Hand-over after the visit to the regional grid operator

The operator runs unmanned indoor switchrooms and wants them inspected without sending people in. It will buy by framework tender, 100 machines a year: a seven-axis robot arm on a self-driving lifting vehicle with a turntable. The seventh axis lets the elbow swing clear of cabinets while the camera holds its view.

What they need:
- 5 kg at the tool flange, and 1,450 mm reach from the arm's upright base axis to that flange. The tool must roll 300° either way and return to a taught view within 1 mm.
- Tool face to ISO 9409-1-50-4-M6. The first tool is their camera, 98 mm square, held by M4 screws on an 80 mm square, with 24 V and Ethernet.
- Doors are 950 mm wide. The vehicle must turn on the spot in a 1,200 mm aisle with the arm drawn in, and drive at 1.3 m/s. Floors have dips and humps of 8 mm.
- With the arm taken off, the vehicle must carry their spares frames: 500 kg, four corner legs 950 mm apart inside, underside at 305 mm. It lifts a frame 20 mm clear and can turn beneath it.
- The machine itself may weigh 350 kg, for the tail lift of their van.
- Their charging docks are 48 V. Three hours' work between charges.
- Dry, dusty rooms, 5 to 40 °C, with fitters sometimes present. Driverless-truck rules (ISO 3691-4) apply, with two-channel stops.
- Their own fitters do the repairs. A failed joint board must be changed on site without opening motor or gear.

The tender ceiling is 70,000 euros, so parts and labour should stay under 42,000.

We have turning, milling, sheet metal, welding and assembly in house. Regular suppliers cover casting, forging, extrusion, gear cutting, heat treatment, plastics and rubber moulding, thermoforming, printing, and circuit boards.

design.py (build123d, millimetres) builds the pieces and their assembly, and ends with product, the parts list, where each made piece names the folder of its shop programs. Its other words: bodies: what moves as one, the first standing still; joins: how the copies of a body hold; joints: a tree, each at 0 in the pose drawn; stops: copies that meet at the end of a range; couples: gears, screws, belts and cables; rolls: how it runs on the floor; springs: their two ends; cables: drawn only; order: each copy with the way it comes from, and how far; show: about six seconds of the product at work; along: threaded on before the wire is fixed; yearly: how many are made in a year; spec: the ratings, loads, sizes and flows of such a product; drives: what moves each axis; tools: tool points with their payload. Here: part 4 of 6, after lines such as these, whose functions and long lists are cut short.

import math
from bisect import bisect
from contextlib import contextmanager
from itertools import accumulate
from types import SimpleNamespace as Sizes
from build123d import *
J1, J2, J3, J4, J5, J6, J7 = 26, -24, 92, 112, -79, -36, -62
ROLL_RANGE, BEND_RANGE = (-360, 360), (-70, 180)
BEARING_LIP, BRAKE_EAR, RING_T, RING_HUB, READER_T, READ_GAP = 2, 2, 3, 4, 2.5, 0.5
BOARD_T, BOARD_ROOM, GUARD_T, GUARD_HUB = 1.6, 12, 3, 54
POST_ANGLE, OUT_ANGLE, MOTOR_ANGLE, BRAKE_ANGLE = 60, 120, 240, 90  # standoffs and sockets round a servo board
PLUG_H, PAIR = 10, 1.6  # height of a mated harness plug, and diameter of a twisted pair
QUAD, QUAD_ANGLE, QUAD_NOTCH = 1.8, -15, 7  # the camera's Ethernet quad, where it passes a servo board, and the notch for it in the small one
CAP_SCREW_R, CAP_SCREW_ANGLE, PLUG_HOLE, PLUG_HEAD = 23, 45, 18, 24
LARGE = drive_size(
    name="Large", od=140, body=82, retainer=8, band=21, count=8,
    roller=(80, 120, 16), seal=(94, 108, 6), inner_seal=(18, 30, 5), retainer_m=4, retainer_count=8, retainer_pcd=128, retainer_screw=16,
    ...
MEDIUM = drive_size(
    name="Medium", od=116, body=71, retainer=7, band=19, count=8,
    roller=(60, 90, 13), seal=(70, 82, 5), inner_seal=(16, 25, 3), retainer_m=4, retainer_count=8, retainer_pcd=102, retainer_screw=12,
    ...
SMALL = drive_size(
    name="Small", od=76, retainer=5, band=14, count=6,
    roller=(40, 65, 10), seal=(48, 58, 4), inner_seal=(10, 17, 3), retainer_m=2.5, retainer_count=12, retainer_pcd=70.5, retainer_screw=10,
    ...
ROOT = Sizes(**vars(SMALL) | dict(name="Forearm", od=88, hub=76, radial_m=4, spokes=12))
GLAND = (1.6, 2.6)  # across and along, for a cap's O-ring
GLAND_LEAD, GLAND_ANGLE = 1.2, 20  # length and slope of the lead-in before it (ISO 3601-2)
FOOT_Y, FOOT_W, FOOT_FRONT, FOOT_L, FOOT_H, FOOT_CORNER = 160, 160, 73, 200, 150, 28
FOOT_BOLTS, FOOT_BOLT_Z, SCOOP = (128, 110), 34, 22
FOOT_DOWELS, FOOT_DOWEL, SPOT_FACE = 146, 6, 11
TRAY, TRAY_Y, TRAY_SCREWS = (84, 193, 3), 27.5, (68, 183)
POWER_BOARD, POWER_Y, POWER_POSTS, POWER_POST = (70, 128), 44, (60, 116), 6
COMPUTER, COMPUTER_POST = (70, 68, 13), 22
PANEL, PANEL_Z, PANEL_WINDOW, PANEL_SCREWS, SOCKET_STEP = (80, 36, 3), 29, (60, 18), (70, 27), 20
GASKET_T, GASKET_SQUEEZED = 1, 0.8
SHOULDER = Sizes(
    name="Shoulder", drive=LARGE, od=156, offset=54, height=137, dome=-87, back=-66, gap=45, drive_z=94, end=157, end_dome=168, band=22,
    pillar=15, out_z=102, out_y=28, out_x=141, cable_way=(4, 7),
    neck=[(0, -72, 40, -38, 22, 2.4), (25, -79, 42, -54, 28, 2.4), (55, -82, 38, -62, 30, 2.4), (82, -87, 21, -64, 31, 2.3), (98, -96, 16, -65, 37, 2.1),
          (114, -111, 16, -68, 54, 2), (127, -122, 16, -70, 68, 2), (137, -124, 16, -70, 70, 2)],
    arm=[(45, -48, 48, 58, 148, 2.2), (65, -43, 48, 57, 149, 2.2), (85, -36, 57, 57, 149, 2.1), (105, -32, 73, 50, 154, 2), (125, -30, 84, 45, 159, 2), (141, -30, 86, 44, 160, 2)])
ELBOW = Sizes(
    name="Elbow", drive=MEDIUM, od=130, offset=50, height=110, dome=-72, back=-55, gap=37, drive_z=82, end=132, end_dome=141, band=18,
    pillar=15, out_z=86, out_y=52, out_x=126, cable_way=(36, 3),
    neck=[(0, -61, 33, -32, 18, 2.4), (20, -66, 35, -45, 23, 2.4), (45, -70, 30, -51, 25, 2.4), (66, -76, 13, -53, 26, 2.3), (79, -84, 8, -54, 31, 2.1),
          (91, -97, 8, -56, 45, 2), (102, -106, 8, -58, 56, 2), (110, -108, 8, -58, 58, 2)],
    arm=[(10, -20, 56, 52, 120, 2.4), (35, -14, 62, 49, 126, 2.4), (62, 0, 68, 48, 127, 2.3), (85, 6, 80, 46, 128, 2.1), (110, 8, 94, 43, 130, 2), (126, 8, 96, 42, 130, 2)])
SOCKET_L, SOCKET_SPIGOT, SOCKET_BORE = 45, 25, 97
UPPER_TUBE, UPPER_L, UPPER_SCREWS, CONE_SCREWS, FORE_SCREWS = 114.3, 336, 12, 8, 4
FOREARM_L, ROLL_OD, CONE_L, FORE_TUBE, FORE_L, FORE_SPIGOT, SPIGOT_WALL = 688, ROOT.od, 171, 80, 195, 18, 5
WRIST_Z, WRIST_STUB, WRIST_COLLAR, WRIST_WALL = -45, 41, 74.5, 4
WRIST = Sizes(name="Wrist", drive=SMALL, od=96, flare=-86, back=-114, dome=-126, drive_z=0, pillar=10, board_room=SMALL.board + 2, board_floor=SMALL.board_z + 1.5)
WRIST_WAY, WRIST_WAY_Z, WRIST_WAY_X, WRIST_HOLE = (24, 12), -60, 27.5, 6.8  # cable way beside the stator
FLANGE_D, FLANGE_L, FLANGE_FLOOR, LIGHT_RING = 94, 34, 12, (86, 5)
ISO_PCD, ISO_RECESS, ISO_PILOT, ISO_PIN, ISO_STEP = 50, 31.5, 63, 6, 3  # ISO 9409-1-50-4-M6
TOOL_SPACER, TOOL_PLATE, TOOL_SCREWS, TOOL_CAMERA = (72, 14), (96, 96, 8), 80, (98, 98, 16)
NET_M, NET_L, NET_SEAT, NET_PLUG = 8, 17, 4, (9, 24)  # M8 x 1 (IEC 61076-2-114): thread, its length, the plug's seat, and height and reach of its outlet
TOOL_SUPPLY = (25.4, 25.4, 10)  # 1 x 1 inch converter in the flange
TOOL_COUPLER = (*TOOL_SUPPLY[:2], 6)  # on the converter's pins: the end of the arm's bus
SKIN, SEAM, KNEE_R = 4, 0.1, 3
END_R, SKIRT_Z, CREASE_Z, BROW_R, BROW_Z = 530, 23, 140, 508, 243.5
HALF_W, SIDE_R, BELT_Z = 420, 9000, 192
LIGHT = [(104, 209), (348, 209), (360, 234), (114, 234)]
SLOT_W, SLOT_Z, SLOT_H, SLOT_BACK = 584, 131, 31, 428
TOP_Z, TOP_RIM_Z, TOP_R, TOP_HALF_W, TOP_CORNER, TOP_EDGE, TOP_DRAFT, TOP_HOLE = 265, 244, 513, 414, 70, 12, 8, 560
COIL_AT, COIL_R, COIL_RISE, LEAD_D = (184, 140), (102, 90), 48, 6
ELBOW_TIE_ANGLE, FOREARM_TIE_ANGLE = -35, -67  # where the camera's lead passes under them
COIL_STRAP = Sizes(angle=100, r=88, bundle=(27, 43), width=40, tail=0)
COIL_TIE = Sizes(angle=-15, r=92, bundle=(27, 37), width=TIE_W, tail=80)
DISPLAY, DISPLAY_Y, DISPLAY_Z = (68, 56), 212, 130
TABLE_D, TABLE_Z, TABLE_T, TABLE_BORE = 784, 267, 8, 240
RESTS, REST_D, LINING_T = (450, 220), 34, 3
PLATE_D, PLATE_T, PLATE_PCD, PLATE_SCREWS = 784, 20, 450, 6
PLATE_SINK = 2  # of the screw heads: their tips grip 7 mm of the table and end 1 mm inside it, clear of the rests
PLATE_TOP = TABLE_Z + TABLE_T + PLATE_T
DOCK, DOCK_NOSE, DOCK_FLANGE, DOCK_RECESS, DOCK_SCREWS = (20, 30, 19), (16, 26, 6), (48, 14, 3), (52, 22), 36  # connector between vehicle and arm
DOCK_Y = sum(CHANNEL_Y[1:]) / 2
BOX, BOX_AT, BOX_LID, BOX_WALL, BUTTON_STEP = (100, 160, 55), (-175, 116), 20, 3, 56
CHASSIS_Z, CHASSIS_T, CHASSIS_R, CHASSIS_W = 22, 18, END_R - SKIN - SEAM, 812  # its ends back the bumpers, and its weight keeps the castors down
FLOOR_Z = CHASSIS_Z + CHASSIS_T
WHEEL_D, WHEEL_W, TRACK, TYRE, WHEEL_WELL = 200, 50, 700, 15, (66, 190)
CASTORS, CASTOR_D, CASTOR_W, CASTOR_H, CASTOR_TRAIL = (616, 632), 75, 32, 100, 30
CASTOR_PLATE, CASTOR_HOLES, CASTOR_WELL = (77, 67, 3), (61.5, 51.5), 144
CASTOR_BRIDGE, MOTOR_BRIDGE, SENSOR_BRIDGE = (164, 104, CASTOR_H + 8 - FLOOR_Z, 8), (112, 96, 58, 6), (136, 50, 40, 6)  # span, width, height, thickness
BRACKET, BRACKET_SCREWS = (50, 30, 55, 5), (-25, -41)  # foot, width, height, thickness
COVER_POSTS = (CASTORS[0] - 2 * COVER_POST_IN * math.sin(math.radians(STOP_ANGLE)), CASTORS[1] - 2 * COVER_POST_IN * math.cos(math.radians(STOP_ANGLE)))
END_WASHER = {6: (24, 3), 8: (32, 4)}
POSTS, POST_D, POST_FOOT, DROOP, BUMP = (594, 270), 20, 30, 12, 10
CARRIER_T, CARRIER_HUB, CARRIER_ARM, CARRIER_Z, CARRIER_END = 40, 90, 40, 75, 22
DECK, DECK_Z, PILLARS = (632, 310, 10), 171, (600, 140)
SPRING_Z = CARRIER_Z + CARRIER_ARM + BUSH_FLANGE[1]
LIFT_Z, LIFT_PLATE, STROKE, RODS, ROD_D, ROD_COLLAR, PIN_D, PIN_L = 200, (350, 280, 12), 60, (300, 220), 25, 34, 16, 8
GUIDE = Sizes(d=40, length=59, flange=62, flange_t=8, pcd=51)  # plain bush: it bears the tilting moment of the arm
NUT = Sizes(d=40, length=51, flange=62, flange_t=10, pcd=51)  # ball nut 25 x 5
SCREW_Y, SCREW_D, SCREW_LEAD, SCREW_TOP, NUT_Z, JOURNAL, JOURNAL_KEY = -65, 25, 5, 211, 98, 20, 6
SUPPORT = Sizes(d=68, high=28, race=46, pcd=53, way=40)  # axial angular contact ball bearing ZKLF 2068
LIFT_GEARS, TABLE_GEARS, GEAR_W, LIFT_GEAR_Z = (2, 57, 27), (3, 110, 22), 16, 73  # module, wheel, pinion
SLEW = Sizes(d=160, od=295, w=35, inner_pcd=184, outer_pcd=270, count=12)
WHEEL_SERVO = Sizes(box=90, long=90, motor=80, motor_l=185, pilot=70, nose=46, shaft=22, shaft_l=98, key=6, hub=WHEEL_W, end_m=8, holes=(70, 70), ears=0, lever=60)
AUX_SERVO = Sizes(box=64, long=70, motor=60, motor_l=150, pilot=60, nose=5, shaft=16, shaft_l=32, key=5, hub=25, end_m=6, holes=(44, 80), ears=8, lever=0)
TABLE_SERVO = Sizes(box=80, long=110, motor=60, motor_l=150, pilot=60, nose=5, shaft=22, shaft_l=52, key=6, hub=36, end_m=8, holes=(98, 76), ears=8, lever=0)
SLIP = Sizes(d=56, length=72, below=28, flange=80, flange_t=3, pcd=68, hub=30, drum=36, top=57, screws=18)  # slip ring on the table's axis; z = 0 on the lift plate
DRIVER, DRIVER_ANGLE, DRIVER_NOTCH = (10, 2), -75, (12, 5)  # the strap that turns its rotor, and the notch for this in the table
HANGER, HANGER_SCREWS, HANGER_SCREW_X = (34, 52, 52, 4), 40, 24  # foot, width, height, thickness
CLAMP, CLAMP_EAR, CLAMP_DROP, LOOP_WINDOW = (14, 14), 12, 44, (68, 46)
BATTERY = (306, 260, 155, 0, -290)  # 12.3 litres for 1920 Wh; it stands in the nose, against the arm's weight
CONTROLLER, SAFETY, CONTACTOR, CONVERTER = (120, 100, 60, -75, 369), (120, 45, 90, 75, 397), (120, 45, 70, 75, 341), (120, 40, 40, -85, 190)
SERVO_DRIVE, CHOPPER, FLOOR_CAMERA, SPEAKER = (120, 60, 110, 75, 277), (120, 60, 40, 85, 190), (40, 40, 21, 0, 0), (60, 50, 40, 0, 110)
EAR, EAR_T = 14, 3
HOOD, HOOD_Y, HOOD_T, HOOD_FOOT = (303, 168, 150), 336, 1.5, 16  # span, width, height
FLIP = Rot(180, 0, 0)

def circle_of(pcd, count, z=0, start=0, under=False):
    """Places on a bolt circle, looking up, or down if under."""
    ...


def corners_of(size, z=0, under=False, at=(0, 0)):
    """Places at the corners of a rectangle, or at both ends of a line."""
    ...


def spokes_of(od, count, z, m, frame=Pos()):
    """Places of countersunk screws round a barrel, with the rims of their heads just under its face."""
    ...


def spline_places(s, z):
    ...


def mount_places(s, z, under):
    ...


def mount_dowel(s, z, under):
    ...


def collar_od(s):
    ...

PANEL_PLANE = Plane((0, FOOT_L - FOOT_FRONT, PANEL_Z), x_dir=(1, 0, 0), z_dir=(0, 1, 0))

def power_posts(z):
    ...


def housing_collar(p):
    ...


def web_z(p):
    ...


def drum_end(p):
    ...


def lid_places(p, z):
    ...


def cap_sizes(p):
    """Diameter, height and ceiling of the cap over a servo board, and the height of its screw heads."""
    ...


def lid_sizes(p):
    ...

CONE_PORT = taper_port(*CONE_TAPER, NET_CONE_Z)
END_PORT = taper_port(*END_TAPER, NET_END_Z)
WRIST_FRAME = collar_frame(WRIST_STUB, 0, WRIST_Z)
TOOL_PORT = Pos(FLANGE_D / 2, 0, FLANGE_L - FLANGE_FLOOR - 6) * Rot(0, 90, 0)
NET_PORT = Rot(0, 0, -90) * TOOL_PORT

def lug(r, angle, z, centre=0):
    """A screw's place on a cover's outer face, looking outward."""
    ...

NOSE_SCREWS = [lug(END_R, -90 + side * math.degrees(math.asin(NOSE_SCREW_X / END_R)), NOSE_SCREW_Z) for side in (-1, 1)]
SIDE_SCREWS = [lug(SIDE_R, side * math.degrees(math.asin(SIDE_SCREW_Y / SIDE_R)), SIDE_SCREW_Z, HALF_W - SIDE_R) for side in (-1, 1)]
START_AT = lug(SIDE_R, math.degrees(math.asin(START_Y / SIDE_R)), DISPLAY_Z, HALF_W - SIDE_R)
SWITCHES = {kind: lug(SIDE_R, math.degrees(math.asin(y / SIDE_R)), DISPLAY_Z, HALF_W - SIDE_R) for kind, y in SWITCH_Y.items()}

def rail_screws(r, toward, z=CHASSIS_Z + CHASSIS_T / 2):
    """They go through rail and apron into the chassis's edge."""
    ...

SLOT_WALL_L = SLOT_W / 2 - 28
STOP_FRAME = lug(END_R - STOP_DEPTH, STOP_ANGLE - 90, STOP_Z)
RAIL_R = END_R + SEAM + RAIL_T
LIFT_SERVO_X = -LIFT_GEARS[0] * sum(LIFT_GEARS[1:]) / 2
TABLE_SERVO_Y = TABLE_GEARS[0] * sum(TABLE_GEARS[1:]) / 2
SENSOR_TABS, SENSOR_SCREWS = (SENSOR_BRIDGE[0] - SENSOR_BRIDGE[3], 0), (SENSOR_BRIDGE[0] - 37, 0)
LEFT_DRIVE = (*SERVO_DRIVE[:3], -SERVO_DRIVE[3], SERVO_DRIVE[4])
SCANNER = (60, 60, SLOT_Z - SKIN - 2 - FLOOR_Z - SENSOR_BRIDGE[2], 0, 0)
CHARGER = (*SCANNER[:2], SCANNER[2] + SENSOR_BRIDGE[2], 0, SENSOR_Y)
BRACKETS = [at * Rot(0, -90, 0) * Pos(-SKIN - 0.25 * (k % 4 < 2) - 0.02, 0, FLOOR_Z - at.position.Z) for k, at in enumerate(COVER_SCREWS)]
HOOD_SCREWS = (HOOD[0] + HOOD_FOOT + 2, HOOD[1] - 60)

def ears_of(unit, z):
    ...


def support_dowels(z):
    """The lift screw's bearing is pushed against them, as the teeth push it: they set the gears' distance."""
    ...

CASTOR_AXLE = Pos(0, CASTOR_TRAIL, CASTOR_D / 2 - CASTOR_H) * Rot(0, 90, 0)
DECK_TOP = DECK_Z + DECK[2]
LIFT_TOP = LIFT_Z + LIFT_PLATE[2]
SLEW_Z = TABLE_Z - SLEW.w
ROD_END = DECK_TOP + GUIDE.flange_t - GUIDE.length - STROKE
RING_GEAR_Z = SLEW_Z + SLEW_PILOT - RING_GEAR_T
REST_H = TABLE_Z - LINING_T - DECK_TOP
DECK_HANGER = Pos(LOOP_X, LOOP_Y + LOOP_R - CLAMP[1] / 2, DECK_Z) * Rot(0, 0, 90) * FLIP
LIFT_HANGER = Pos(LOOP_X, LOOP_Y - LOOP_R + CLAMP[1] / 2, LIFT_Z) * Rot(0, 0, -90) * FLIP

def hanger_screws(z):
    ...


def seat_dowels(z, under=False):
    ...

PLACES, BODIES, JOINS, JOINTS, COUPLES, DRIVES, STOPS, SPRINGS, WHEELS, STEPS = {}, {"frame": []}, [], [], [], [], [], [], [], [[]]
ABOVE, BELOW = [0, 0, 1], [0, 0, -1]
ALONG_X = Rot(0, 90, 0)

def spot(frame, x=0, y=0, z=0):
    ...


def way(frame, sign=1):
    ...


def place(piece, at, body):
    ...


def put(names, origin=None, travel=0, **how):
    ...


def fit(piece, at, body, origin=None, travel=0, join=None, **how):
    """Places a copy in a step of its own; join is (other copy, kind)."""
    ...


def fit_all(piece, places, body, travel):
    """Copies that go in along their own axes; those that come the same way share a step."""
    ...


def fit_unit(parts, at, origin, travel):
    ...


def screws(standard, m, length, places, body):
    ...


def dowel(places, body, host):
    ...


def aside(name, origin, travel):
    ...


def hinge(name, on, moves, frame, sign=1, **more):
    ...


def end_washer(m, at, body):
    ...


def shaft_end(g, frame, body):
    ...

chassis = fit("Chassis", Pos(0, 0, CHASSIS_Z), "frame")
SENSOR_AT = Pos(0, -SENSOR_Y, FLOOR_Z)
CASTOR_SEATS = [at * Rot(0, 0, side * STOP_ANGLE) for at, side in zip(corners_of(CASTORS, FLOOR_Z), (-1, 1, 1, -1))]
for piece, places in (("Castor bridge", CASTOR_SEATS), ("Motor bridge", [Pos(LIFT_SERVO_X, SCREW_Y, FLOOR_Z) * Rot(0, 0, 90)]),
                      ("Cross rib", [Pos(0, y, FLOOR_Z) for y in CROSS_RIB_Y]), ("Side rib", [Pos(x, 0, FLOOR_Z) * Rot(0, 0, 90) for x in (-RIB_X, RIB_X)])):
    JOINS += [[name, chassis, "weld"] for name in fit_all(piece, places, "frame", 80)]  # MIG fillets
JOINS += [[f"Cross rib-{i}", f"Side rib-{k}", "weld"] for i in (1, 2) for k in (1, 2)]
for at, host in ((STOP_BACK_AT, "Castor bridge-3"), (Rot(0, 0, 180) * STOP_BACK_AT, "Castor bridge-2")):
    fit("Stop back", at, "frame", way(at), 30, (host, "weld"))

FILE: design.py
for k, (at, seat) in enumerate(zip(corners_of(CASTORS, CASTOR_H), CASTOR_SEATS), 1):
    fork, wheel, seat = f"castor fork {k}", f"castor wheel {k}", seat * Pos(0, 0, CASTOR_H - FLOOR_Z)
    put([place("Castor plate", seat, "frame"), place("Castor fork", at, fork), tyre := place("Castor wheel", at * CASTOR_AXLE, wheel)], BELOW, 90)
    *clear, behind = sorted((seat * hole for hole in corners_of(CASTOR_HOLES, -CASTOR_PLATE[2], True)), key=lambda hole: hole.position.Y)
    fit_all("Button screw M8x12", clear, "frame", 90)
    fit("Button screw M8x12", behind, "frame", path=[[0, 0, -14], [40, 0, 0], [0, 0, -80]])  # past the wheel, which is swivelled aside for the key
    hinge(f"castor swivel {k}", "frame", fork, at * Pos(0, 0, -12))
    hinge(wheel, fork, wheel, at * CASTOR_AXLE)
    WHEELS.append([wheel, tyre])

posts = fit_all("Guide post", corners_of(POSTS, FLOOR_Z), "frame", 40)
screws("ISO10642", 10, 30, corners_of(POSTS, CHASSIS_Z, True), "frame")
WHEEL_SERVOS = {}
for side, turn, post in (("right", 0, posts[2]), ("left", 180, posts[1])):
    body, wheel, about = f"{side} carrier", f"{side} wheel", Rot(0, 0, turn)
    at = WHEEL_SERVOS[body] = about * Plane((POSTS[0] / 2 - CARRIER_T / 2, 0, WHEEL_D / 2), x_dir=(0, 1, 0), z_dir=(1, 0, 0)).location
    hub = at * Pos(0, 0, WHEEL_SERVO.shaft_l - WHEEL_W)
    guides = [about * Pos(POSTS[0] / 2, y * POSTS[1] / 2) for y in (-1, 1)]
    with aside(f"{side} wheel unit", ABOVE, 180):
        carrier = fit("Wheel carrier", at, body)
        bushes = [fit("Carrier bush", guide * Pos(0, 0, CARRIER_Z), body, ABOVE, 80, (carrier, "press")) for guide in guides]
        servo = fit_unit([("Wheel servo", body), ("Wheel servo shaft", wheel)], at, way(at, -1), 110)
        screws("ISO4762", 6, 50, [at * hole for hole in corners_of(WHEEL_SERVO.holes, CARRIER_T)], body)
        centre, tyre = fit_unit([("Wheel centre", wheel), ("Wheel tyre", wheel)], hub, way(at), 60)
        shaft_end(WHEEL_SERVO, at, wheel)
    for guide in guides:
        spring = fit("Wheel spring", guide * Pos(0, 0, SPRING_Z), "frame", ABOVE, 90)
        SPRINGS.append({"copy": spring, "from": ["frame", spot(guide, z=DECK_Z)], "to": [body, spot(guide, z=SPRING_Z)]})
    JOINTS.append({"name": f"{side} suspension", "type": "slide", "on": "frame", "moves": body, "at": spot(guides[0], z=WHEEL_D / 2), "axis": ABOVE, "range": [-DROOP, BUMP]})
    STOPS += [{"joint": f"{side} suspension", "at": -DROOP, "between": [bushes[0], post]}, {"joint": f"{side} suspension", "at": BUMP, "between": [bushes[0], "Deck-1"]}]
    hinge(wheel, body, wheel, hub * Pos(0, 0, WHEEL_W / 2), -1 if turn else 1)
    WHEELS.append([wheel, tyre])
    DRIVES.append({"joint": wheel, "by": servo, "rated": 43, "peak": 100, "speed": 860, "brake": True})  # 2.4 N m x 20 x 0.9; 1.5 m/s


# ---------------------------------------------------------------- units under the lift
def mount(piece, unit, **how):
    fit(piece, Pos(*unit[3:], FLOOR_Z), "frame", **how)
    screws("ISO4762", 5, 12, ears_of(unit, FLOOR_Z + EAR_T), "frame")


for piece, unit in (("Floor camera", FLOOR_CAMERA), ("Speaker", SPEAKER), ("Converter", CONVERTER), ("Brake chopper", CHOPPER)):
    mount(piece, unit, origin=ABOVE, travel=210)

# ---------------------------------------------------------------- lift and turntable
SCREW_AT = Pos(0, SCREW_Y, 0)
LIFT_SERVO_AT = Pos(LIFT_SERVO_X, SCREW_Y, FLOOR_Z + MOTOR_BRIDGE[2]) * Rot(0, 0, 90) * FLIP
TABLE_SERVO_AT = Pos(0, TABLE_SERVO_Y, LIFT_Z) * Rot(0, 0, 180)
SLIP_AT = Pos(0, 0, LIFT_TOP) * Rot(0, 0, DRIVER_ANGLE)
JOINS += [[pin, chassis, "press"] for pin in fit_all("Foot dowel", support_dowels(FLOOR_Z - 7), "frame", 20)]
fit_unit([("Screw support", "frame"), ("Screw support race", "lift screw")], SCREW_AT * Pos(0, 0, FLOOR_Z), ABOVE, 100)
screws("ISO7380", 6, 35, [SCREW_AT * at for at in circle_of(SUPPORT.pcd, 4, FLOOR_Z + SUPPORT.high)], "frame")
fit("Screw spacer", SCREW_AT * Pos(0, 0, FLOOR_Z + SUPPORT.high), "lift screw", ABOVE, 60)
lift_gear = fit("Lift gear", SCREW_AT * Pos(0, 0, LIFT_GEAR_Z), "lift screw", path=[[60, 0, 0], [0, 0, 200]])
with aside("lift spindle", ABOVE, 120):
    put([spindle := place("Ball screw", SCREW_AT, "lift screw"), nut := place("Ball nut", SCREW_AT * Pos(0, 0, NUT_Z + NUT.flange_t) * FLIP, "lift")])
    fit("Nut carrier", SCREW_AT * Pos(0, 0, NUT_Z + NUT.flange_t), "lift", ABOVE, 120)
    screws("ISO4762", 6, 20, [SCREW_AT * at for at in circle_of(NUT.pcd, 4, NUT_Z, 45, True)], "lift")


def pinion_drive(name, g, at, clocked, body):
    """A geared servo, and the pinion on its shaft."""
    turning, shaft = f"{name} pinion", at * Rot(0, 0, clocked)
    put(servo := [place(f"{name.capitalize()} servo", at, body), place(f"{name.capitalize()} servo shaft", shaft, turning)], way(at, -1), 60)
    pinion = fit(turning.capitalize(), shaft * Pos(0, 0, g.shaft_l - g.hub), turning, way(at), g.hub + 14)
    shaft_end(g, shaft, turning)
    return servo, pinion


def servo_screws(g, at, body):
    screws("ISO4762", 6, 16, [at * hole for hole in corners_of(g.holes, -g.ears, True)], body)


def hang(at, body):
    fit("Cable hanger", at, body, BELOW, 20)
    screws("ISO4762", 5, 12, [at * hole for hole in hanger_screws(HANGER[3])], body)


def clamp_loop(hanger, body):
    at = hanger * lug(0, 0, CLAMP_DROP)
    fit("Supply clamp", at, body, way(at), 20)
    screws("ISO4762", 4, 16, [at * hole for hole in corners_of((0, HANGER_SCREWS), CLAMP_EAR)], body)


with aside("lift drive", ABOVE, 90):
    lift_servo, lift_pinion = pinion_drive("lift", AUX_SERVO, LIFT_SERVO_AT, 90, "frame")
servo_screws(AUX_SERVO, LIFT_SERVO_AT, "frame")
fit("Screw lock nut", SCREW_AT * Pos(0, 0, FLOOR_Z) * FLIP, "lift screw", BELOW, 20)  # tightened against the servo's brake
with aside("deck with rests", ABOVE, 100):
    fit("Deck", Pos(0, 0, DECK_Z), "frame")
    for at in corners_of(RESTS, DECK_TOP):
        rest = fit("Table rest", at, "frame", ABOVE, 20)
        lining = fit("Rest lining", at * Pos(0, 0, REST_H), "frame", ABOVE, 10, (rest, "glue"))
    screws("ISO4762", 10, 25, corners_of(RESTS, DECK_Z, True), "frame")
    hang(DECK_HANGER, "frame")
screws("ISO4762", 10, 25, corners_of(POSTS, DECK_TOP), "frame")
for k, at in enumerate(corners_of(RODS), 1):
    with aside(f"lift guide {k}", ABOVE, 140):
        guide = fit("Guide bush", at * Pos(0, 0, DECK_TOP), "frame")
        fit("Lift rod", at * Pos(0, 0, LIFT_Z), "lift", ABOVE, 130)
        washer = end_washer(8, at * Pos(0, 0, ROD_END) * FLIP, "lift")
    screws("ISO4762", 5, 16, [at * hole for hole in circle_of(GUIDE.pcd, 4, DECK_TOP + GUIDE.flange_t, 45)], "frame")
STOPS += [{"joint": "lift", "at": 0, "between": ["Turntable-1", lining]}, {"joint": "lift", "at": STROKE, "between": [washer, guide]}]
with aside("lift top", ABOVE, 140):
    lift_plate = fit("Lift plate", Pos(0, 0, LIFT_Z), "lift")
    table_servo, table_pinion = pinion_drive("table", TABLE_SERVO, TABLE_SERVO_AT, 90, "lift")
    servo_screws(TABLE_SERVO, TABLE_SERVO_AT, "lift")
    put([place("Slip ring", Pos(0, 0, LIFT_TOP), "lift"), place("Slip ring rotor", SLIP_AT, "table")], ABOVE, 40)
    screws("ISO4762", 4, 12, circle_of(SLIP.pcd, 4, LIFT_TOP + SLIP.flange_t, 45), "lift")
    hang(LIFT_HANGER, "lift")
    clamp_loop(LIFT_HANGER, "lift")
clamp_loop(DECK_HANGER, "frame")
screws("ISO10642", 6, 25, [SCREW_AT * at for at in circle_of(NUT.pcd, 4, LIFT_TOP, 45)], "lift")
fit_all("End washer M8", corners_of(RODS, LIFT_TOP), "lift", 30)
screws("ISO4762", 8, 20, corners_of(RODS, LIFT_TOP + END_WASHER[8][1]), "lift")
JOINS += [[pin, lift_plate, "press"] for pin in fit_all("Foot dowel", seat_dowels(LIFT_TOP - 8), "lift", 20)]
fit("Bearing seat", Pos(0, 0, LIFT_TOP), "lift", ABOVE, 50)
fit_all("Standoff M4x80", corners_of(PILLARS, DECK_TOP), "frame", 30)
JOINTS.append({"name": "lift", "type": "slide", "on": "frame", "moves": "lift", "at": spot(at, z=DECK_Z), "axis": ABOVE, "range": [0, STROKE]})
hinge("lift screw", "frame", "lift screw", SCREW_AT * Pos(0, 0, FLOOR_Z))
hinge("lift pinion", "frame", "lift pinion", LIFT_SERVO_AT, -1)
hinge("turntable", "lift", "table", Pos(0, 0, SLEW_Z), range=[-180, 180], after={"lift": 5})
hinge("table pinion", "lift", "table pinion", TABLE_SERVO_AT)
COUPLES += [{"follows": "lift screw", "drive": "lift", "ratio": -360 / SCREW_LEAD, "between": [spindle, nut], "unit": True},
            {"follows": "lift pinion", "drive": "lift screw", "ratio": -LIFT_GEARS[1] / LIFT_GEARS[2], "between": [lift_pinion, lift_gear]},
            {"follows": "table pinion", "drive": "turntable", "ratio": -TABLE_GEARS[1] / TABLE_GEARS[2], "between": [table_pinion, "Ring gear-1"]}]
DRIVES += [{"joint": "lift", "by": lift_servo, "rated": 10000, "peak": 16000, "speed": 11.8, "brake": True},  # what the ball nut bears
           {"joint": "turntable", "by": table_servo, "rated": 430, "peak": 600, "speed": 45, "brake": True}]  # 1.27 N m x 80 x 5 x 0.85; the gearbox's 120 N m x 5

# ---------------------------------------------------------------- controls; until they are in, the cable loop's clamp is reached from the tail
for piece, unit in (("Servo drive", SERVO_DRIVE), ("Servo drive", LEFT_DRIVE), ("Contactor unit", CONTACTOR), ("Vehicle controller", CONTROLLER), ("Safety controller", SAFETY)):
    mount(piece, unit, path=[[0, 10, 0], [0, 0, 210]])
fit("Control hood", Pos(0, HOOD_Y, FLOOR_Z), "frame", ABOVE, 210)
screws("ISO4762", 5, 10, corners_of(HOOD_SCREWS, FLOOR_Z + HOOD_T, at=(0, HOOD_Y)), "frame")

# ---------------------------------------------------------------- battery and covers; the battery is changed through the nose, with the scanner's bridge off
for piece, unit, end in (("Battery", BATTERY, -1), ("Charging contacts", CHARGER, 1)):
    fit(piece, Pos(*unit[3:], FLOOR_Z) * Rot(0, 0, 180), "frame", [0, end, 0], 380)
    screws("ISO4762", 5, 12, ears_of(unit, FLOOR_Z + EAR_T), "frame")
fit("Sensor bridge", SENSOR_AT, "frame", ABOVE, 30)
screws("ISO4762", 6, 50, [SENSOR_AT * at for at in corners_of(SENSOR_SCREWS, SENSOR_BRIDGE[2])], "frame")
fit("Laser scanner", SENSOR_AT * Pos(0, 0, SENSOR_BRIDGE[2]), "frame", ABOVE, 170)
screws("ISO4762", 5, 10, [SENSOR_AT * ear for ear in ears_of(SCANNER, SENSOR_BRIDGE[2] + EAR_T)], "frame")
fit_all("Cover bracket", BRACKETS, "frame", 80)
screws("ISO4762", 5, 12, [at * Pos(x, 0, BRACKET[3]) for at in BRACKETS for x in BRACKET_SCREWS], "frame")


def button(kind, at, body, panel=3):
    fit_unit([(f"{kind} button body", body), (f"{kind} button head", body)], at, way(at), 70)
    fit("Button nut", at * Pos(0, 0, -panel) * FLIP, body, way(at, -1), 45)


DISPLAY_AT = lug(SIDE_R, math.degrees(math.asin(DISPLAY_Y / SIDE_R)), DISPLAY_Z, HALF_W - SIDE_R)
for side, about in (("Right", Pos()), ("Left", Rot(0, 0, 180))):
    with aside(f"{side.lower()} side", way(about * ALONG_X), 60):
        cover = fit(f"{side} side cover", about, "frame")
        fit("Side belt", about, "frame", ABOVE, 20, (cover, "glue"))
        fit("Sill strip", about, "frame", way(about * ALONG_X), 20, (cover, "glue"))
        if side == "Right":
            fit("Display", DISPLAY_AT, "frame", way(DISPLAY_AT, -1), 30, (cover, "glue"))
            button("Start", START_AT * Pos(0, 0, SEAM), "frame", SKIN + SEAM + 0.02)
        else:
            for kind, at in SWITCHES.items():
                button(kind, about * at * Pos(0, 0, SEAM), "frame", SKIN + SEAM + 0.02)
    screws("ISO7380", 5, 10, [about * at for at in SIDE_SCREWS], "frame")
LIGHT_ANGLE = math.degrees(math.asin((LIGHT[0][0] + LIGHT[2][0]) / 2 / BROW_R))
for end, about in (("nose", Pos()), ("tail", Rot(0, 0, 180))):  # the tail is the nose again
    out, inward = way(about * Rot(90, 0, 0)), way(about * Rot(-90, 0, 0))
    with aside(end, out, 260):
        apron = fit("Apron", about, "frame")
        nose = fit("Nose", about, "frame", out, 30, (apron, "glue"))
        for side, sign in (("Right", 1), ("Left", -1)):
            lens = fit(f"{side} light lens", about, "frame", out, 20, (nose, "glue"))
            fit("LED strip", about * Rot(0, 0, sign * LIGHT_ANGLE - 90), "frame", inward, 30, (lens, "glue"))
        floor = fit("Slot floor", about * Pos(0, 0, SLOT_Z - SKIN), "frame", inward, 120, (nose, "glue"))
        for sign in (1, -1):
            fit("Slot wall", about * Pos(sign * (SLOT_W - SLOT_WALL_L) / 2, SKIN - SLOT_BACK, SLOT_Z + SLOT_H / 2) * Rot(90, 0, 0), "frame", inward, 30, (floor, "glue"))
        fit("Slot roof", about * Pos(0, 0, SLOT_Z + SLOT_H), "frame", inward, 120, (nose, "glue"))
        fit("Stop well", about * STOP_FRAME, "frame", way(about * STOP_FRAME, -1), 40, (apron, "glue"))
        button("Stop", about * STOP_FRAME, "frame")
        rail, edge = fit_unit([("Bumper rail", "frame"), ("Bumper", "frame")], about * Rot(0, 0, -90), out, 40)
        JOINS += [[edge, rail, "glue"], [rail, apron, "glue"]]
    screws("ISO7380", 5, 12, [about * at for at in rail_screws(RAIL_R, -90)], "frame")
    screws("ISO7380", 5, 10, [about * at for at in NOSE_SCREWS], "frame")
top_covers = fit_all("Top cover", [Rot(0, 0, turn) for turn in (0, 180)], "frame", 40)
screws("ISO10642", 4, 12, corners_of(PILLARS, TOP_Z) + corners_of(COVER_POSTS, TOP_Z), "frame")
table_edge = fit("Table edge", Pos(0, 0, TOP_Z), "frame", ABOVE, 20)
JOINS += [[table_edge, cover, "snap"] for cover in top_covers]

with aside("turntable", ABOVE, 80):
    fit_unit([("Slewing inner ring", "lift"), ("Slewing outer ring", "table")], Pos(0, 0, SLEW_Z), None, 0)
    fit("Ring gear", Pos(0, 0, RING_GEAR_Z), "table", BELOW, 20)
    with aside("table with skirt", ABOVE, 70):
        table = fit("Turntable", Pos(0, 0, TABLE_Z), "table")
        fit("Table skirt", Pos(0, 0, TABLE_Z), "table", BELOW, 20, (table, "weld"))  # MIG stitches on the inside
    screws("ISO10642", 10, 55, circle_of(SLEW.outer_pcd, SLEW.count, TABLE_Z + TABLE_T), "table")
screws("ISO4762", 10, 55, circle_of(SLEW.inner_pcd, SLEW.count, TABLE_Z - 11), "lift")
fit("Slip ring driver", SLIP_AT * Pos(0, 0, SLIP.top), "table", ABOVE, 20)
screws("ISO4762", 3, 8, [SLIP_AT * at for at in circle_of(SLIP.screws, 2, SLIP.top + DRIVER[1])], "table")
DOCK_AT = Pos(0, DOCK_Y, PLATE_TOP)
plate = fit("Adapter plate", Pos(0, 0, TABLE_Z + TABLE_T), "table", ABOVE, 30)
screws("ISO10642", 8, 25, circle_of(PLATE_PCD, PLATE_SCREWS, PLATE_TOP - PLATE_SINK), "table")
fit("Supply socket", DOCK_AT, "table", ABOVE, 25)  # the slip ring's leads are drawn up through the plate, and their contacts latch into it
screws("ISO10642", 3, 8, [DOCK_AT * hole for hole in corners_of((DOCK_SCREWS, 0), -0.1)], "table")


# ---------------------------------------------------------------- the arm's frames
def neck_end(p, frame):
    return frame * Pos(p.out_z, -p.out_y, p.out_x)


FOOT_AT = Pos(0, FOOT_Y, PLATE_TOP)
J1_AT = FOOT_AT * Pos(0, 0, FOOT_H + LARGE.body)

SHOULDER_AT = J1_AT * Rot(0, 0, J1) * Pos(0, SHOULDER.offset, LARGE.top + SHOULDER.height)
UPPER_AT = SHOULDER_AT * Rot(-J2, 0, 0)
TUBE_AT = neck_end(SHOULDER, UPPER_AT)
J3_AT = TUBE_AT * Pos(0, 0, 2 * SOCKET_L + UPPER_L + MEDIUM.body)
ELBOW_AT = J3_AT * Rot(0, 0, J3) * Pos(0, ELBOW.offset, MEDIUM.top + ELBOW.height)
BEND_AT = ELBOW_AT * Rot(-J4, 0, 0)
FORE_AT = neck_end(ELBOW, BEND_AT) * Rot(0, 0, J5)
J5_AT = FORE_AT * Pos(0, 0, SMALL.top) * FLIP
CONE_AT = FORE_AT * Pos(0, 0, SMALL.top - SMALL.rear - FORE_SPIGOT)
WRIST_AT = FORE_AT * Pos(0, 0, FOREARM_L - ELBOW.out_x)
J6_AT = WRIST_AT * ALONG_X * Pos(0, 0, -WRIST_Z)
J7_AT = WRIST_AT * Rot(J6, 0, 0) * Pos(SMALL.top - WRIST_Z + WRIST_STUB, 0, -WRIST_Z) * Rot(0, 0, 180)
FLANGE_AT = J7_AT * Rot(0, 0, J7) * Pos(0, 0, SMALL.top)
TOOL_AT = FLANGE_AT * Pos(0, 0, FLANGE_L)
CAMERA_AT = TOOL_AT * Pos(0, 0, TOOL_SPACER[1] + TOOL_PLATE[2])
DRUM = ALONG_X * Rot(0, 0, 180)


def joint_drive(joint, s, housing_piece, at, out, fixed, moving, wide_hub=None):
    """Motor, gear, bearings and brake into a housing. at: the housing's frame; out: that of the output; wide_hub: one that covers the retainer's screws."""
    rotor, front, rear, n = f"{joint} rotor", way(at), way(at, -1), s.name
    housing = fit(housing_piece, at, fixed)
    stack, windings = fit_unit([(f"{n} stator stack", fixed), (f"{n} stator windings", fixed)], at, front, 5 - s.floor)
    ball_bearing = [(f"{n} ball bearing inner", rotor), (f"{n} ball bearing outer", fixed)]
    held = fit_unit(ball_bearing, at * Pos(0, 0, s.rear), rear, 50)  # an anvil backs both its rings while the shaft is pressed in
    with aside(f"{joint} rotor set", front, 5 - s.shaft_end):
        shaft = fit(f"{n} rotor shaft", at, rotor)
        magnets = fit(f"{n} rotor", at, rotor, front, 60, (shaft, "glue"))
        floating = fit_unit(ball_bearing, at * Pos(0, 0, s.shield_z - BEARING_LIP - s.ball[2]), front, 35)
    fit(f"{n} preload spring", at * Pos(0, 0, s.shield_z - BEARING_LIP), fixed, front, 15 - s.motor_z)
    fit(f"{n} motor shield", at, fixed, front, 15 - s.motor_z)
    fit(f"{n} circular spline", at, fixed, front, 5 - s.shield_z)
    screws("ISO4762", s.spline_m, s.spline_screw, [at * hole for hole in spline_places(s, s.spline_z)], fixed)
    wave = fit(f"{n} wave generator", at, rotor, front, 5 - s.shield_z, (shaft, "glue"))  # retaining compound, which also seals; the flat drives
    fit(f"{n} inner seal", at * Pos(0, 0, s.seal_z), rotor, front, 5 - s.seal_z, (wave, "press"))
    with aside(f"{joint} cup", front, 5 - s.tube_end):
        clamp = fit(f"{n} cup clamp", out, moving)
        tube = fit(f"{n} wire tube", out, moving, rear, 35, (clamp, "glue"))
        cup = fit(f"{n} flexspline", out, moving, front, 60)
        fit(f"{n} clamp disc", out * Pos(0, 0, s.cup_z), moving, front, 20, (cup, "glue"))  # retaining compound adds to the grip of the screws
    with aside(f"{joint} output", front, 35):
        outer, inner = fit_unit([(f"{n} output bearing outer", fixed), (f"{n} output bearing inner", moving)], at * Pos(0, 0, -s.roller[2]), None, 0)
        retainer = fit(f"{n} bearing retainer", at, fixed, front, 10)
        fit(f"{n} lip seal", at * Pos(0, 0, 1), fixed, front, 12, (retainer, "press"))
        if not wide_hub:
            hub = fit(f"{n} output hub", out, moving, front, 35, (inner, "press"))  # with an anvil straight under the inner ring
    screws("ISO4762", s.retainer_m, s.retainer_screw, [at * hole for hole in circle_of(s.retainer_pcd, s.retainer_count, s.retainer)], fixed)
    if wide_hub:
        hub = fit(wide_hub, out, moving, front, 35, (inner, "glue"))  # retaining compound takes up the play; hub and clamp disc nip the ring
    screws("ISO4762", s.boss_m, s.boss_screw, [out * hole for hole in circle_of(s.boss_pcd, s.count, s.hub_floor - s.roller[2])], moving)
    brake, disc = fit_unit([(f"{n} brake", fixed), (f"{n} brake disc", rotor)], at, rear, 50)
    fit_all(f"Standoff M{s.post_m}x{s.post}", [at * hole for hole in circle_of(s.post_pcd, 3, s.rear - BRAKE_EAR, POST_ANGLE, True)], fixed, 50)
    fit(f"{n} motor plug", at * Rot(0, 0, MOTOR_ANGLE), fixed, rear, 35, (housing, "glue"))
    fit(f"{n} brake plug", at * Rot(0, 0, BRAKE_ANGLE), fixed, rear, 35, (housing, "glue"))
    fit(f"{n} motor encoder ring", at, rotor, rear, 35, (shaft, "glue"))  # flush with the shaft's end
    fit(f"{n} absolute encoder ring", at, moving, rear, 35, (tube, "glue"))
    JOINS.extend([[stack, housing, "glue"], [disc, shaft, "glue"], [held[1], housing, "press"], [held[0], shaft, "press"], [floating[0], shaft, "press"]])
    return Sizes(joint=joint, size=s, at=at, fixed=fixed, moving=moving, housing=housing, hub=hub, by=[stack, magnets], gear=[wave, cup])


def joint_axis(drive, limits, angle, sign=1, reverse=False):
    """sign: which way along the drive the axis counts; reverse: the drive's housing is what moves."""
    s, rotor = drive.size, f"{drive.joint} rotor"
    hinge(drive.joint, *(drive.fixed, drive.moving)[:: -1 if reverse else 1], drive.at * Pos(0, 0, -s.roller[2] / 2), sign, range=[end - angle for end in limits])
    hinge(rotor, drive.fixed, rotor, drive.at * Pos(0, 0, s.stack_z), -sign if reverse else sign)
    COUPLES.append({"follows": rotor, "drive": drive.joint, "ratio": -s.ratio, "between": drive.gear, "unit": True})
    DRIVES.append({"joint": drive.joint, "by": drive.by, "rated": s.rated, "peak": s.peak, "speed": s.speed, "brake": True})


def joint_board(drive):
    s, at, fixed, rear = drive.size, drive.at, drive.fixed, way(drive.at, -1)
    top = s.board_z - BOARD_T
    with aside(f"{drive.joint} board", rear, 40):
        board = fit(f"{s.name} servo board", at * Pos(0, 0, s.board_z) * FLIP, fixed)
        for track in s.rings:
            fit("Encoder reader", at * Pos(2.5 - track / 2, 0, s.board_z), fixed, way(at), 10, (board, "solder"))
    fit_all(f"Standoff M{s.post_m}x{BOARD_ROOM}", [at * hole for hole in circle_of(s.post_pcd, 3, top, POST_ANGLE, True)], fixed, 20)
    back = at * Pos(0, 0, s.tube_end)
    with aside(f"{drive.joint} guard", rear, 20):
        guard = fit(f"{s.name} cable guard", back, fixed)
        outer, _ = fit_unit([(f"{s.name} tail bearing outer", fixed), (f"{s.name} tail bearing inner", drive.moving)], back, way(at), 10)
        JOINS.append([outer, guard, "glue"])
        fit(f"{s.name} harness sleeve", back * Rot(0, 0, OUT_ANGLE) * Pos(s.outlet_r, 0), fixed, way(at), 10, (guard, "press"))
    screws("ISO4762", s.post_m, 6, [at * hole for hole in circle_of(s.post_pcd, 3, s.guard_z - GUARD_T, POST_ANGLE, True)], fixed)


def sealed_cap(p, piece, seat, body):
    """The O-ring is greased with silicone grease, and goes in on the cap's spigot."""
    with aside(f"{piece.lower()} of {body}", way(seat), 30):
        cap = fit(piece, seat, body)
        fit(f"{p.name} cap seal", seat * Pos(0, 0, -GLAND_LEAD - GLAND[1] / 2), body, way(seat, -1), 10)
    return cap


def close_cap(p, drive):
    at, rear, body = drive.at, way(drive.at, -1), drive.fixed
    seat, (od, high, ceiling, head) = at * Pos(0, 0, p.back - p.drive_z) * FLIP, cap_sizes(p)
    fit_all(f"Standoff M3x{p.pillar}", [at * hole for hole in circle_of(2 * CAP_SCREW_R, 2, drive.size.guard_z - GUARD_T, CAP_SCREW_ANGLE, True)], body, 20)
    cap = sealed_cap(p, f"{p.name} cap", seat, body)
    screws("ISO10642", 3, 10, [seat * hole for hole in circle_of(2 * CAP_SCREW_R, 2, head, -CAP_SCREW_ANGLE)], body)
    fit("Centre plug", seat * Pos(0, 0, high), body, rear, 10, (cap, "press"))


def mounted_drive(joint, s, at, out, fixed, moving):
    with aside(f"{joint} drive", way(at), 110):
        drive = joint_drive(joint, s, f"{s.name} drive housing", at, out, fixed, moving)
        dowel([at * hole for hole in mount_dowel(s, -s.body, True)], fixed, drive.housing)
    screws("ISO4762", s.mount_m, s.mount_screw, [at * hole for hole in mount_places(s, -s.body - s.flange, True)], fixed)
    joint_board(drive)
    return drive


def collar_screws(s, frame, body, band=None):
    screws("ISO10642", s.radial_m, s.radial_screw, spokes_of(collar_od(s), s.spokes, s.radial_z - s.top, s.radial_m, frame), body)
    fit(band or f"{s.name} gap band", frame * Pos(0, 0, -s.top), body, in_place="opened")  # a closed ring: parked on the link, then rolled into place


def pitch_joint(joint, p, before, after, fixed, moving, angle):
    """Housing onto the roll joint before it; then its drive, and the drum of the next link."""
    s, at, drum = p.drive, before * ALONG_X, after * DRUM
    fit(f"{p.name} housing", at, fixed, way(before), 30)
    collar_screws(s, at * housing_collar(p), fixed)
    out = drum * Rot(0, 0, 180 / s.count) * Pos(0, 0, p.drive_z)
    drive = mounted_drive(joint, s, at * Pos(0, 0, p.drive_z), out, fixed, moving)
    close_cap(p, drive)
    dowel([out * hole for hole in circle_of(s.face_pcd, 1, s.top, 90 / s.count)], moving, drive.hub)
    with aside(f"{joint} drum", way(at), 110):
        fit(f"{p.name} drum", drum, moving)
        fit(f"{p.name} band", drum, moving, in_place="opened")  # a closed ring, stretched on
    screws("ISO4762", s.face_m, s.face_screw, [out * hole for hole in circle_of(s.face_pcd, s.count, s.top + s.flange)], moving)
    seat, (od, high, head) = drum * Pos(0, 0, p.end), lid_sizes(p)
    cap = sealed_cap(p, f"{p.name} drum cap", seat, moving)
    screws("ISO10642", 3, 5 * math.ceil((p.end + head - web_z(p) - s.flange + 5) / 5), [seat * hole for hole in lid_places(p, head)], moving)
    fit("Centre plug", seat * Pos(0, 0, high), moving, way(at), 10, (cap, "press"))
    joint_axis(drive, BEND_RANGE, angle, -1)  # the joint's own range; on this deck the controller halts the shoulder before foot, plate or cover
    return drive


# ---------------------------------------------------------------- foot with controller, and the base joint
POWER_Z = TRAY[2] + POWER_POST
COMPUTER_Z = POWER_Z + BOARD_T + COMPUTER_POST
PANEL_AT = FOOT_AT * PANEL_PLANE.location * Pos(0, 0, GASKET_SQUEEZED)
JOINS += [[pin, plate, "press"] for pin in fit_all("Foot dowel", [FOOT_AT * at for at in corners_of((FOOT_DOWELS, 0), -7)], "table", 20)]
with aside("arm foot", ABOVE, 30):
    fit("Foot", FOOT_AT, "table")
    base = mounted_drive("base", LARGE, J1_AT, SHOULDER_AT * ALONG_X * housing_collar(SHOULDER) * Pos(0, 0, -LARGE.top), "table", "shoulder link")
    with aside("controller", BELOW, 60):
        fit("Controller tray", FOOT_AT, "table")
        fit("Supply plug", DOCK_AT, "table", ABOVE, 20)
        screws("ISO4762", 3, 6, [DOCK_AT * at for at in corners_of((DOCK_SCREWS, 0), TRAY[2] + DOCK_FLANGE[2])], "table")
        fit_all(f"Standoff M3x{POWER_POST}", [FOOT_AT * at for at in power_posts(TRAY[2])], "table", 10)
        fit("Power board", FOOT_AT * Pos(0, 0, POWER_Z), "table", ABOVE, 10)
        tops = [FOOT_AT * at for at in sorted(power_posts(POWER_Z + BOARD_T), key=lambda at: at.position.Y)]
        screws("ISO4762", 3, 6, tops[:2], "table")
        fit_all(f"Standoff M3x{COMPUTER_POST}", tops[2:], "table", 10)
        computer = fit("Computer", FOOT_AT * Pos(0, 0, COMPUTER_Z), "table", ABOVE, 10)
        screws("ISO4762", 3, 6, [at * Pos(0, 0, COMPUTER_POST + BOARD_T) for at in tops[2:]], "table")
        fit("Thermal pad", FOOT_AT * Pos(0, 0, COMPUTER_Z + COMPUTER[2]), "table", ABOVE, 10, (computer, "glue"))
    screws("ISO10642", 3, 8, [FOOT_AT * at for at in corners_of(TRAY_SCREWS, 0, True, (0, TRAY_Y))], "table")
    fit("Panel gasket", FOOT_AT * PANEL_PLANE.location, "table", way(PANEL_AT), 10)
    fit("Connector panel", PANEL_AT, "table", way(PANEL_AT), 10)
    screws("ISO4762", 3, 8, [PANEL_AT * at for at in corners_of(PANEL_SCREWS, PANEL[2])], "table")
    for piece, z in (("Panel socket", PANEL[2]), ("Panel plug", PANEL[2] + 4)):
        fit_all(piece, [PANEL_AT * Pos(k * SOCKET_STEP, 0, z) for k in (-1, 1)], "table", 20)
screws("ISO4762", 10, 50, [FOOT_AT * at for at in corners_of(FOOT_BOLTS, FOOT_BOLT_Z)], "table")
joint_axis(base, ROLL_RANGE, J1)

# ---------------------------------------------------------------- shoulder, upper arm and elbow
shoulder = pitch_joint("shoulder", SHOULDER, SHOULDER_AT, UPPER_AT, "shoulder link", "upper arm", J2)
at = UPPER_AT * DRUM * drum_end(SHOULDER)
dowel([at * hole for hole in mount_dowel(MEDIUM, 0, True)], "upper arm", "Shoulder drum-1")
socket = fit("Tube socket", at, "upper arm", way(TUBE_AT), 20)
screws("ISO4762", MEDIUM.mount_m, MEDIUM.mount_screw, [at * hole for hole in mount_places(MEDIUM, -MEDIUM.flange, True)], "upper arm")
at = TUBE_AT * Pos(0, 0, SOCKET_L)
# The splices are bonded with epoxy as well as screwed, but for the two that open onto a servo board
fit("Upper arm tube", at, "upper arm", way(at), 40, (socket, "glue"))
screws("ISO10642", 4, 8, spokes_of(UPPER_TUBE, UPPER_SCREWS, SOCKET_SPIGOT / 2, 4, at), "upper arm")
with aside("upper arm head", way(at), 90):
    fit("Tube socket", J3_AT * Pos(0, 0, -MEDIUM.body), "upper arm")
    upper_roll = mounted_drive("upper arm roll", MEDIUM, J3_AT, ELBOW_AT * ALONG_X * housing_collar(ELBOW) * Pos(0, 0, -MEDIUM.top), "upper arm", "elbow link")
screws("ISO10642", 4, 8, spokes_of(UPPER_TUBE, UPPER_SCREWS, UPPER_L - SOCKET_SPIGOT / 2, 4, at), "upper arm")
joint_axis(upper_roll, ROLL_RANGE, J3)
elbow = pitch_joint("elbow", ELBOW, ELBOW_AT, BEND_AT, "elbow link", "forearm root", J4)

# ---------------------------------------------------------------- forearm, wrist and tool
ROOT_AT = BEND_AT * DRUM * drum_end(ELBOW)
with aside("forearm roll drive", way(FORE_AT), 30):
    fore_roll = joint_drive("forearm roll", SMALL, "Forearm roll housing", J5_AT, ROOT_AT * Pos(0, 0, -SMALL.top), "forearm", "forearm root", "Forearm output hub")
    joint_board(fore_roll)
collar_screws(ROOT, ROOT_AT, "forearm root", "Forearm band")
joint_axis(fore_roll, ROLL_RANGE, J5, -1, reverse=True)
link = fit("Forearm cone", CONE_AT, "forearm", way(FORE_AT), 70)
screws("ISO10642", 4, 12, spokes_of(ROLL_OD, CONE_SCREWS, FORE_SPIGOT / 2, 4, CONE_AT), "forearm")
for piece, z, screw_z in (("Forearm tube", CONE_L, FORE_SPIGOT / 2), ("Forearm end", CONE_L + FORE_L, -FORE_SPIGOT / 2)):
    link = fit(piece, CONE_AT * Pos(0, 0, z), "forearm", way(FORE_AT), 70, (link, "glue"))
    screws("ISO10642", 3, 8, spokes_of(FORE_TUBE, FORE_SCREWS, z + screw_z, 3, CONE_AT), "forearm")
wrists = []
for joint, at, out, fixed, moving, angle in (("wrist bend", J6_AT, J7_AT * WRIST_FRAME, "forearm", "wrist link", J6), ("tool roll", J7_AT, FLANGE_AT, "wrist link", "flange", J7)):
    with aside(f"{joint} drive", way(at * WRIST_FRAME), 30):
        wrists.append(joint_drive(joint, SMALL, "Wrist housing", at, out * Pos(0, 0, -SMALL.top), fixed, moving))
        joint_board(wrists[-1])
    collar_screws(SMALL, at * WRIST_FRAME, fixed)
    close_cap(WRIST, wrists[-1])
    joint_axis(wrists[-1], ROLL_RANGE, angle)
TOOL_SUPPLY_AT = FLANGE_AT * Pos(0, 0, FLANGE_L - FLANGE_FLOOR - TOOL_SUPPLY[2])
TOOL_COUPLER_AT = TOOL_SUPPLY_AT * Pos(0, 0, -TOOL_COUPLER[2])
with aside("flange with supply", way(FLANGE_AT), 30):
    flange = fit("Tool flange", FLANGE_AT, "flange")
    supply = fit("Tool supply", TOOL_SUPPLY_AT, "flange", way(FLANGE_AT, -1), 30, (flange, "glue"))
    fit("Tool coupler", TOOL_COUPLER_AT, "flange", way(FLANGE_AT, -1), 30, (supply, "glue"))
collar_screws(SMALL, FLANGE_AT, "flange")
fit("Tool socket", FLANGE_AT * TOOL_PORT, "flange", way(FLANGE_AT * TOOL_PORT), 25)
NET_SOCKETS = [("forearm", CONE_AT * CONE_PORT), ("forearm", CONE_AT * Pos(0, 0, CONE_L + FORE_L) * END_PORT * Rot(0, 0, -90)), ("flange", FLANGE_AT * NET_PORT * Rot(0, 0, 180))]
for body, at in NET_SOCKETS:
    fit("Ethernet socket", at, body, way(at), 25)  # with sealant on its thread
    fit("Ethernet plug", at * Pos(0, 0, NET_SEAT), body, way(at), 20)
fit("Light ring", TOOL_AT * Pos(0, 0, -ISO_STEP - LIGHT_RING[1]), "flange", way(TOOL_AT), 20, (flange, "glue"))
fit("Foot dowel", TOOL_AT * Pos(ISO_PCD / 2, 0, -7), "flange", way(TOOL_AT), 20, (flange, "press"))
fit("Tool spacer", TOOL_AT, "flange", way(TOOL_AT), 20)
fit("Tool plate", CAMERA_AT * Pos(0, 0, -TOOL_PLATE[2]), "flange", way(TOOL_AT), 20)
screws("ISO10642", 6, 30, [CAMERA_AT * at for at in circle_of(ISO_PCD, 4, 0, 45)], "flange")
fit("Tool camera", CAMERA_AT, "flange", way(TOOL_AT), 20)
screws("ISO4762", 4, 16, [CAMERA_AT * at for at in corners_of((TOOL_SCREWS, TOOL_SCREWS), TOOL_CAMERA[2] / 2)], "flange")
TIES = [(J3_AT * Pos(0, 0, -43) * Rot(0, 0, 80), "upper arm", "Upper arm tie", MEDIUM.od, upper_roll.housing),
        (FORE_AT * Pos(0, 0, 52) * Rot(0, 0, ELBOW_TIE_ANGLE), "forearm", "Elbow tie", ROLL_OD, fore_roll.housing),
        (FORE_AT * Pos(0, 0, 421) * Rot(0, 0, FOREARM_TIE_ANGLE), "forearm", "Forearm tie", FORE_TUBE, "Forearm tube-1"),
        (J6_AT * Pos(0, 0, -3.5) * Rot(0, 0, 90), "forearm", "Wrist tie", SMALL.od, wrists[0].housing)]
for at, body, piece, d, host in TIES:
    fit(piece, at, body, join=(host, "tie"), in_place="tied")

# ---------------------------------------------------------------- button box and spare leads
BOX_FRAME = Pos(*BOX_AT, PLATE_TOP)
box = fit("Button box", BOX_FRAME, "table", ABOVE, 20)
screws("ISO4762", 4, 12, [BOX_FRAME * at for at in corners_of((0, BOX[1] - 30), BOX_WALL)], "table")
with aside("button lid", ABOVE, 50):
    lid = fit("Button box lid", BOX_FRAME * Pos(0, 0, BOX[2]), "table")
    for kind, at in zip(("Halt", "Start"), corners_of((0, BUTTON_STEP), BOX[2] + BOX_LID)):
        button(kind, BOX_FRAME * at, "table")
LOOSE_PLUGS = [Pos(x, y, PLATE_TOP + 7.5) * Rot(0, 0, heading) * ALONG_X for x, y, heading in ((158, 4, 150), (201, 3, 150), (236, -44, 112))]
for colour, at in zip(("Orange", "Blue", "Green"), LOOSE_PLUGS):
    fit(f"{colour} plug", at, "table", ABOVE, 20, (plate, "rests"))
for piece, w in (("Coil strap", COIL_STRAP), ("Coil tie", COIL_TIE)):
    fit(piece, Pos(*COIL_AT, PLATE_TOP) * Rot(0, 0, w.angle) * Pos(w.r, 0), "table", join=(plate, "rests"), in_place="tied")


# ================================================================ cables
CABLES = []


def cable(d, *runs, bend=3.1):
    """runs: (body, frame, points). The cable follows the points, with each corner rounded to so many diameters."""
    points = [(body, Vector(spot(frame, *p))) for body, frame, run in runs for p in run]
    ways = [(b - a).normalized() for (_, a), (_, b) in zip(points, points[1:])]
    marks = [(*points[0], ways[0])]
    for (body, p), a, b in zip(points[1:], ways, ways[1:]):
        turn = math.radians(a.get_angle(b)) / 2
        leg, rise = bend * d * math.tan(turn), bend * d * (1 / math.cos(turn) - 1)
        middle = [(body, p + (b - a).normalized() * rise, (a + b).normalized())] if turn > 0.4 else []
        marks += [(body, p - a * leg, a), *middle, (body, p + b * leg, b)] if leg > 0.5 else [(body, p, a)]
    marks.append((*points[-1], ways[-1]))
    CABLES.append({"d": d, "finish": "black rubber", "through": [[body, [round(v, 2) for v in p], [round(v, 4) for v in w]] for body, p, w in marks]})


def polar(r, angle, z):
    return r * math.cos(math.radians(angle)), r * math.sin(math.radians(angle)), z


# ---------------------------------------------------------------- inside the arm
def outlet(s, frame):
    """The way from the middle of a board's four harness plugs to that of the CAN pair, and how far they stand out."""
    return -(frame * Rot(0, 0, OUT_ANGLE)).x_axis.direction, s.plugs


def harness(core, first, *runs, last=None):
    """Two fine-stranded cores and two twisted pairs, loose round the camera's quad with no jacket, so that they wind round it as a joint turns.
    Each has a plug of its own, which passes the wire tube: a pin for plus, a socket for minus, and unlike two-ways for CAN and for standby and release.
    first, last: the outlets at its ends."""
    points = [(body, Vector(spot(frame, *p))) for body, frame, run in runs for p in run]
    ways = [(b - a).normalized() for (_, a), (_, b) in zip(points, points[1:])]
    corners, sides, end = list(zip([ways[0], *ways], [*ways, ways[-1]])), [first[0]], len(points) - 1
    for a, b in corners:
        sides.append(sides[-1] - (a + b) * (sides[-1].dot(b) / (1 + a.dot(b))))
    twist = math.atan2(ways[-1].dot(sides[-1].cross(last[0])), sides[-1].dot(last[0])) if last else 0
    for strand, d in enumerate((PAIR, core) * 2):
        run, lay = [], (QUAD + d) / 2
        for k, ((body, p), (a, b), side) in enumerate(zip(points, corners, sides)):
            turn = strand * math.tau / 4 + (twist * min(max((k - 3) / (end - 6), 0), 1) if last else 0)
            out = side * math.cos(turn) + a.cross(side) * math.sin(turn)
            mitre = out.dot(b) / (1 + a.dot(b))
            p += (out - a * mitre) * lay
            if k < 2:
                p += out * max(first[1] - lay, 0)
            elif last and k > end - 2:
                p += (out - (a + b) * mitre) * (last[1] - lay)
            run.append((body, Pos(), [tuple(p)]))
        cable(d, *run)


def through_tube(drive, r, angle):
    """In a loop behind the guard to the wire tube, and free along it to the output hub."""
    s = drive.size
    loop = s.tube_end - 3 * s.core
    return [(drive.fixed, drive.at, [polar(r, angle, loop), (0, 0, loop)]), (drive.moving, drive.at, [(0, 0, s.hub_floor - s.roller[2] + 3)])]


def through_drive(drive):
    """From the plugs on a servo board through the guard's sleeve, and on through the wire tube."""
    s = drive.size
    return [(drive.fixed, drive.at, [polar(s.outlet_r, OUT_ANGLE, s.board_z - BOARD_T)]), *through_tube(drive, s.outlet_r, OUT_ANGLE)]


def backward(runs):
    return [(body, at, run[::-1]) for body, at, run in runs[::-1]]


def from_drive(drive, *runs, last=None):
    harness(drive.size.core, outlet(drive.size, drive.at), *through_drive(drive), *runs, last=last)


def inlet(drive, behind):
    # a short pigtail that ends in the mates of the harness's plugs; drawn in one with the harness
    s = drive.size
    return drive.fixed, drive.at, [(s.inlet_r, 0, z) for z in ((s.board_z - 28, s.board_z - BOARD_T) if behind else (s.board_z,))]


def into_housing(p, drive):
    s = p.drive
    z = p.drive_z + s.board_z + 5 * s.core
    return drive.fixed, drive.at * Pos(0, 0, -p.drive_z), [(p.height - 16, -p.offset, 0), (s.inlet_r + 30, -18, z), (s.inlet_r, 0, z)]


def out_of_drum(p, drive, frame):
    angle, z = p.cable_way[0], web_z(p) + p.drive.flange + p.cable_way[1]
    return drive.moving, frame * DRUM, [(0, 0, z), polar(p.od / 2, angle, z), (p.out_x - 22, p.out_y, p.out_z), (p.out_x + 5, p.out_y, p.out_z)]


def into_wrist(drive):
    return drive.fixed, drive.at, [(SMALL.inlet_r, 0, WRIST_WAY_Z + 4)]
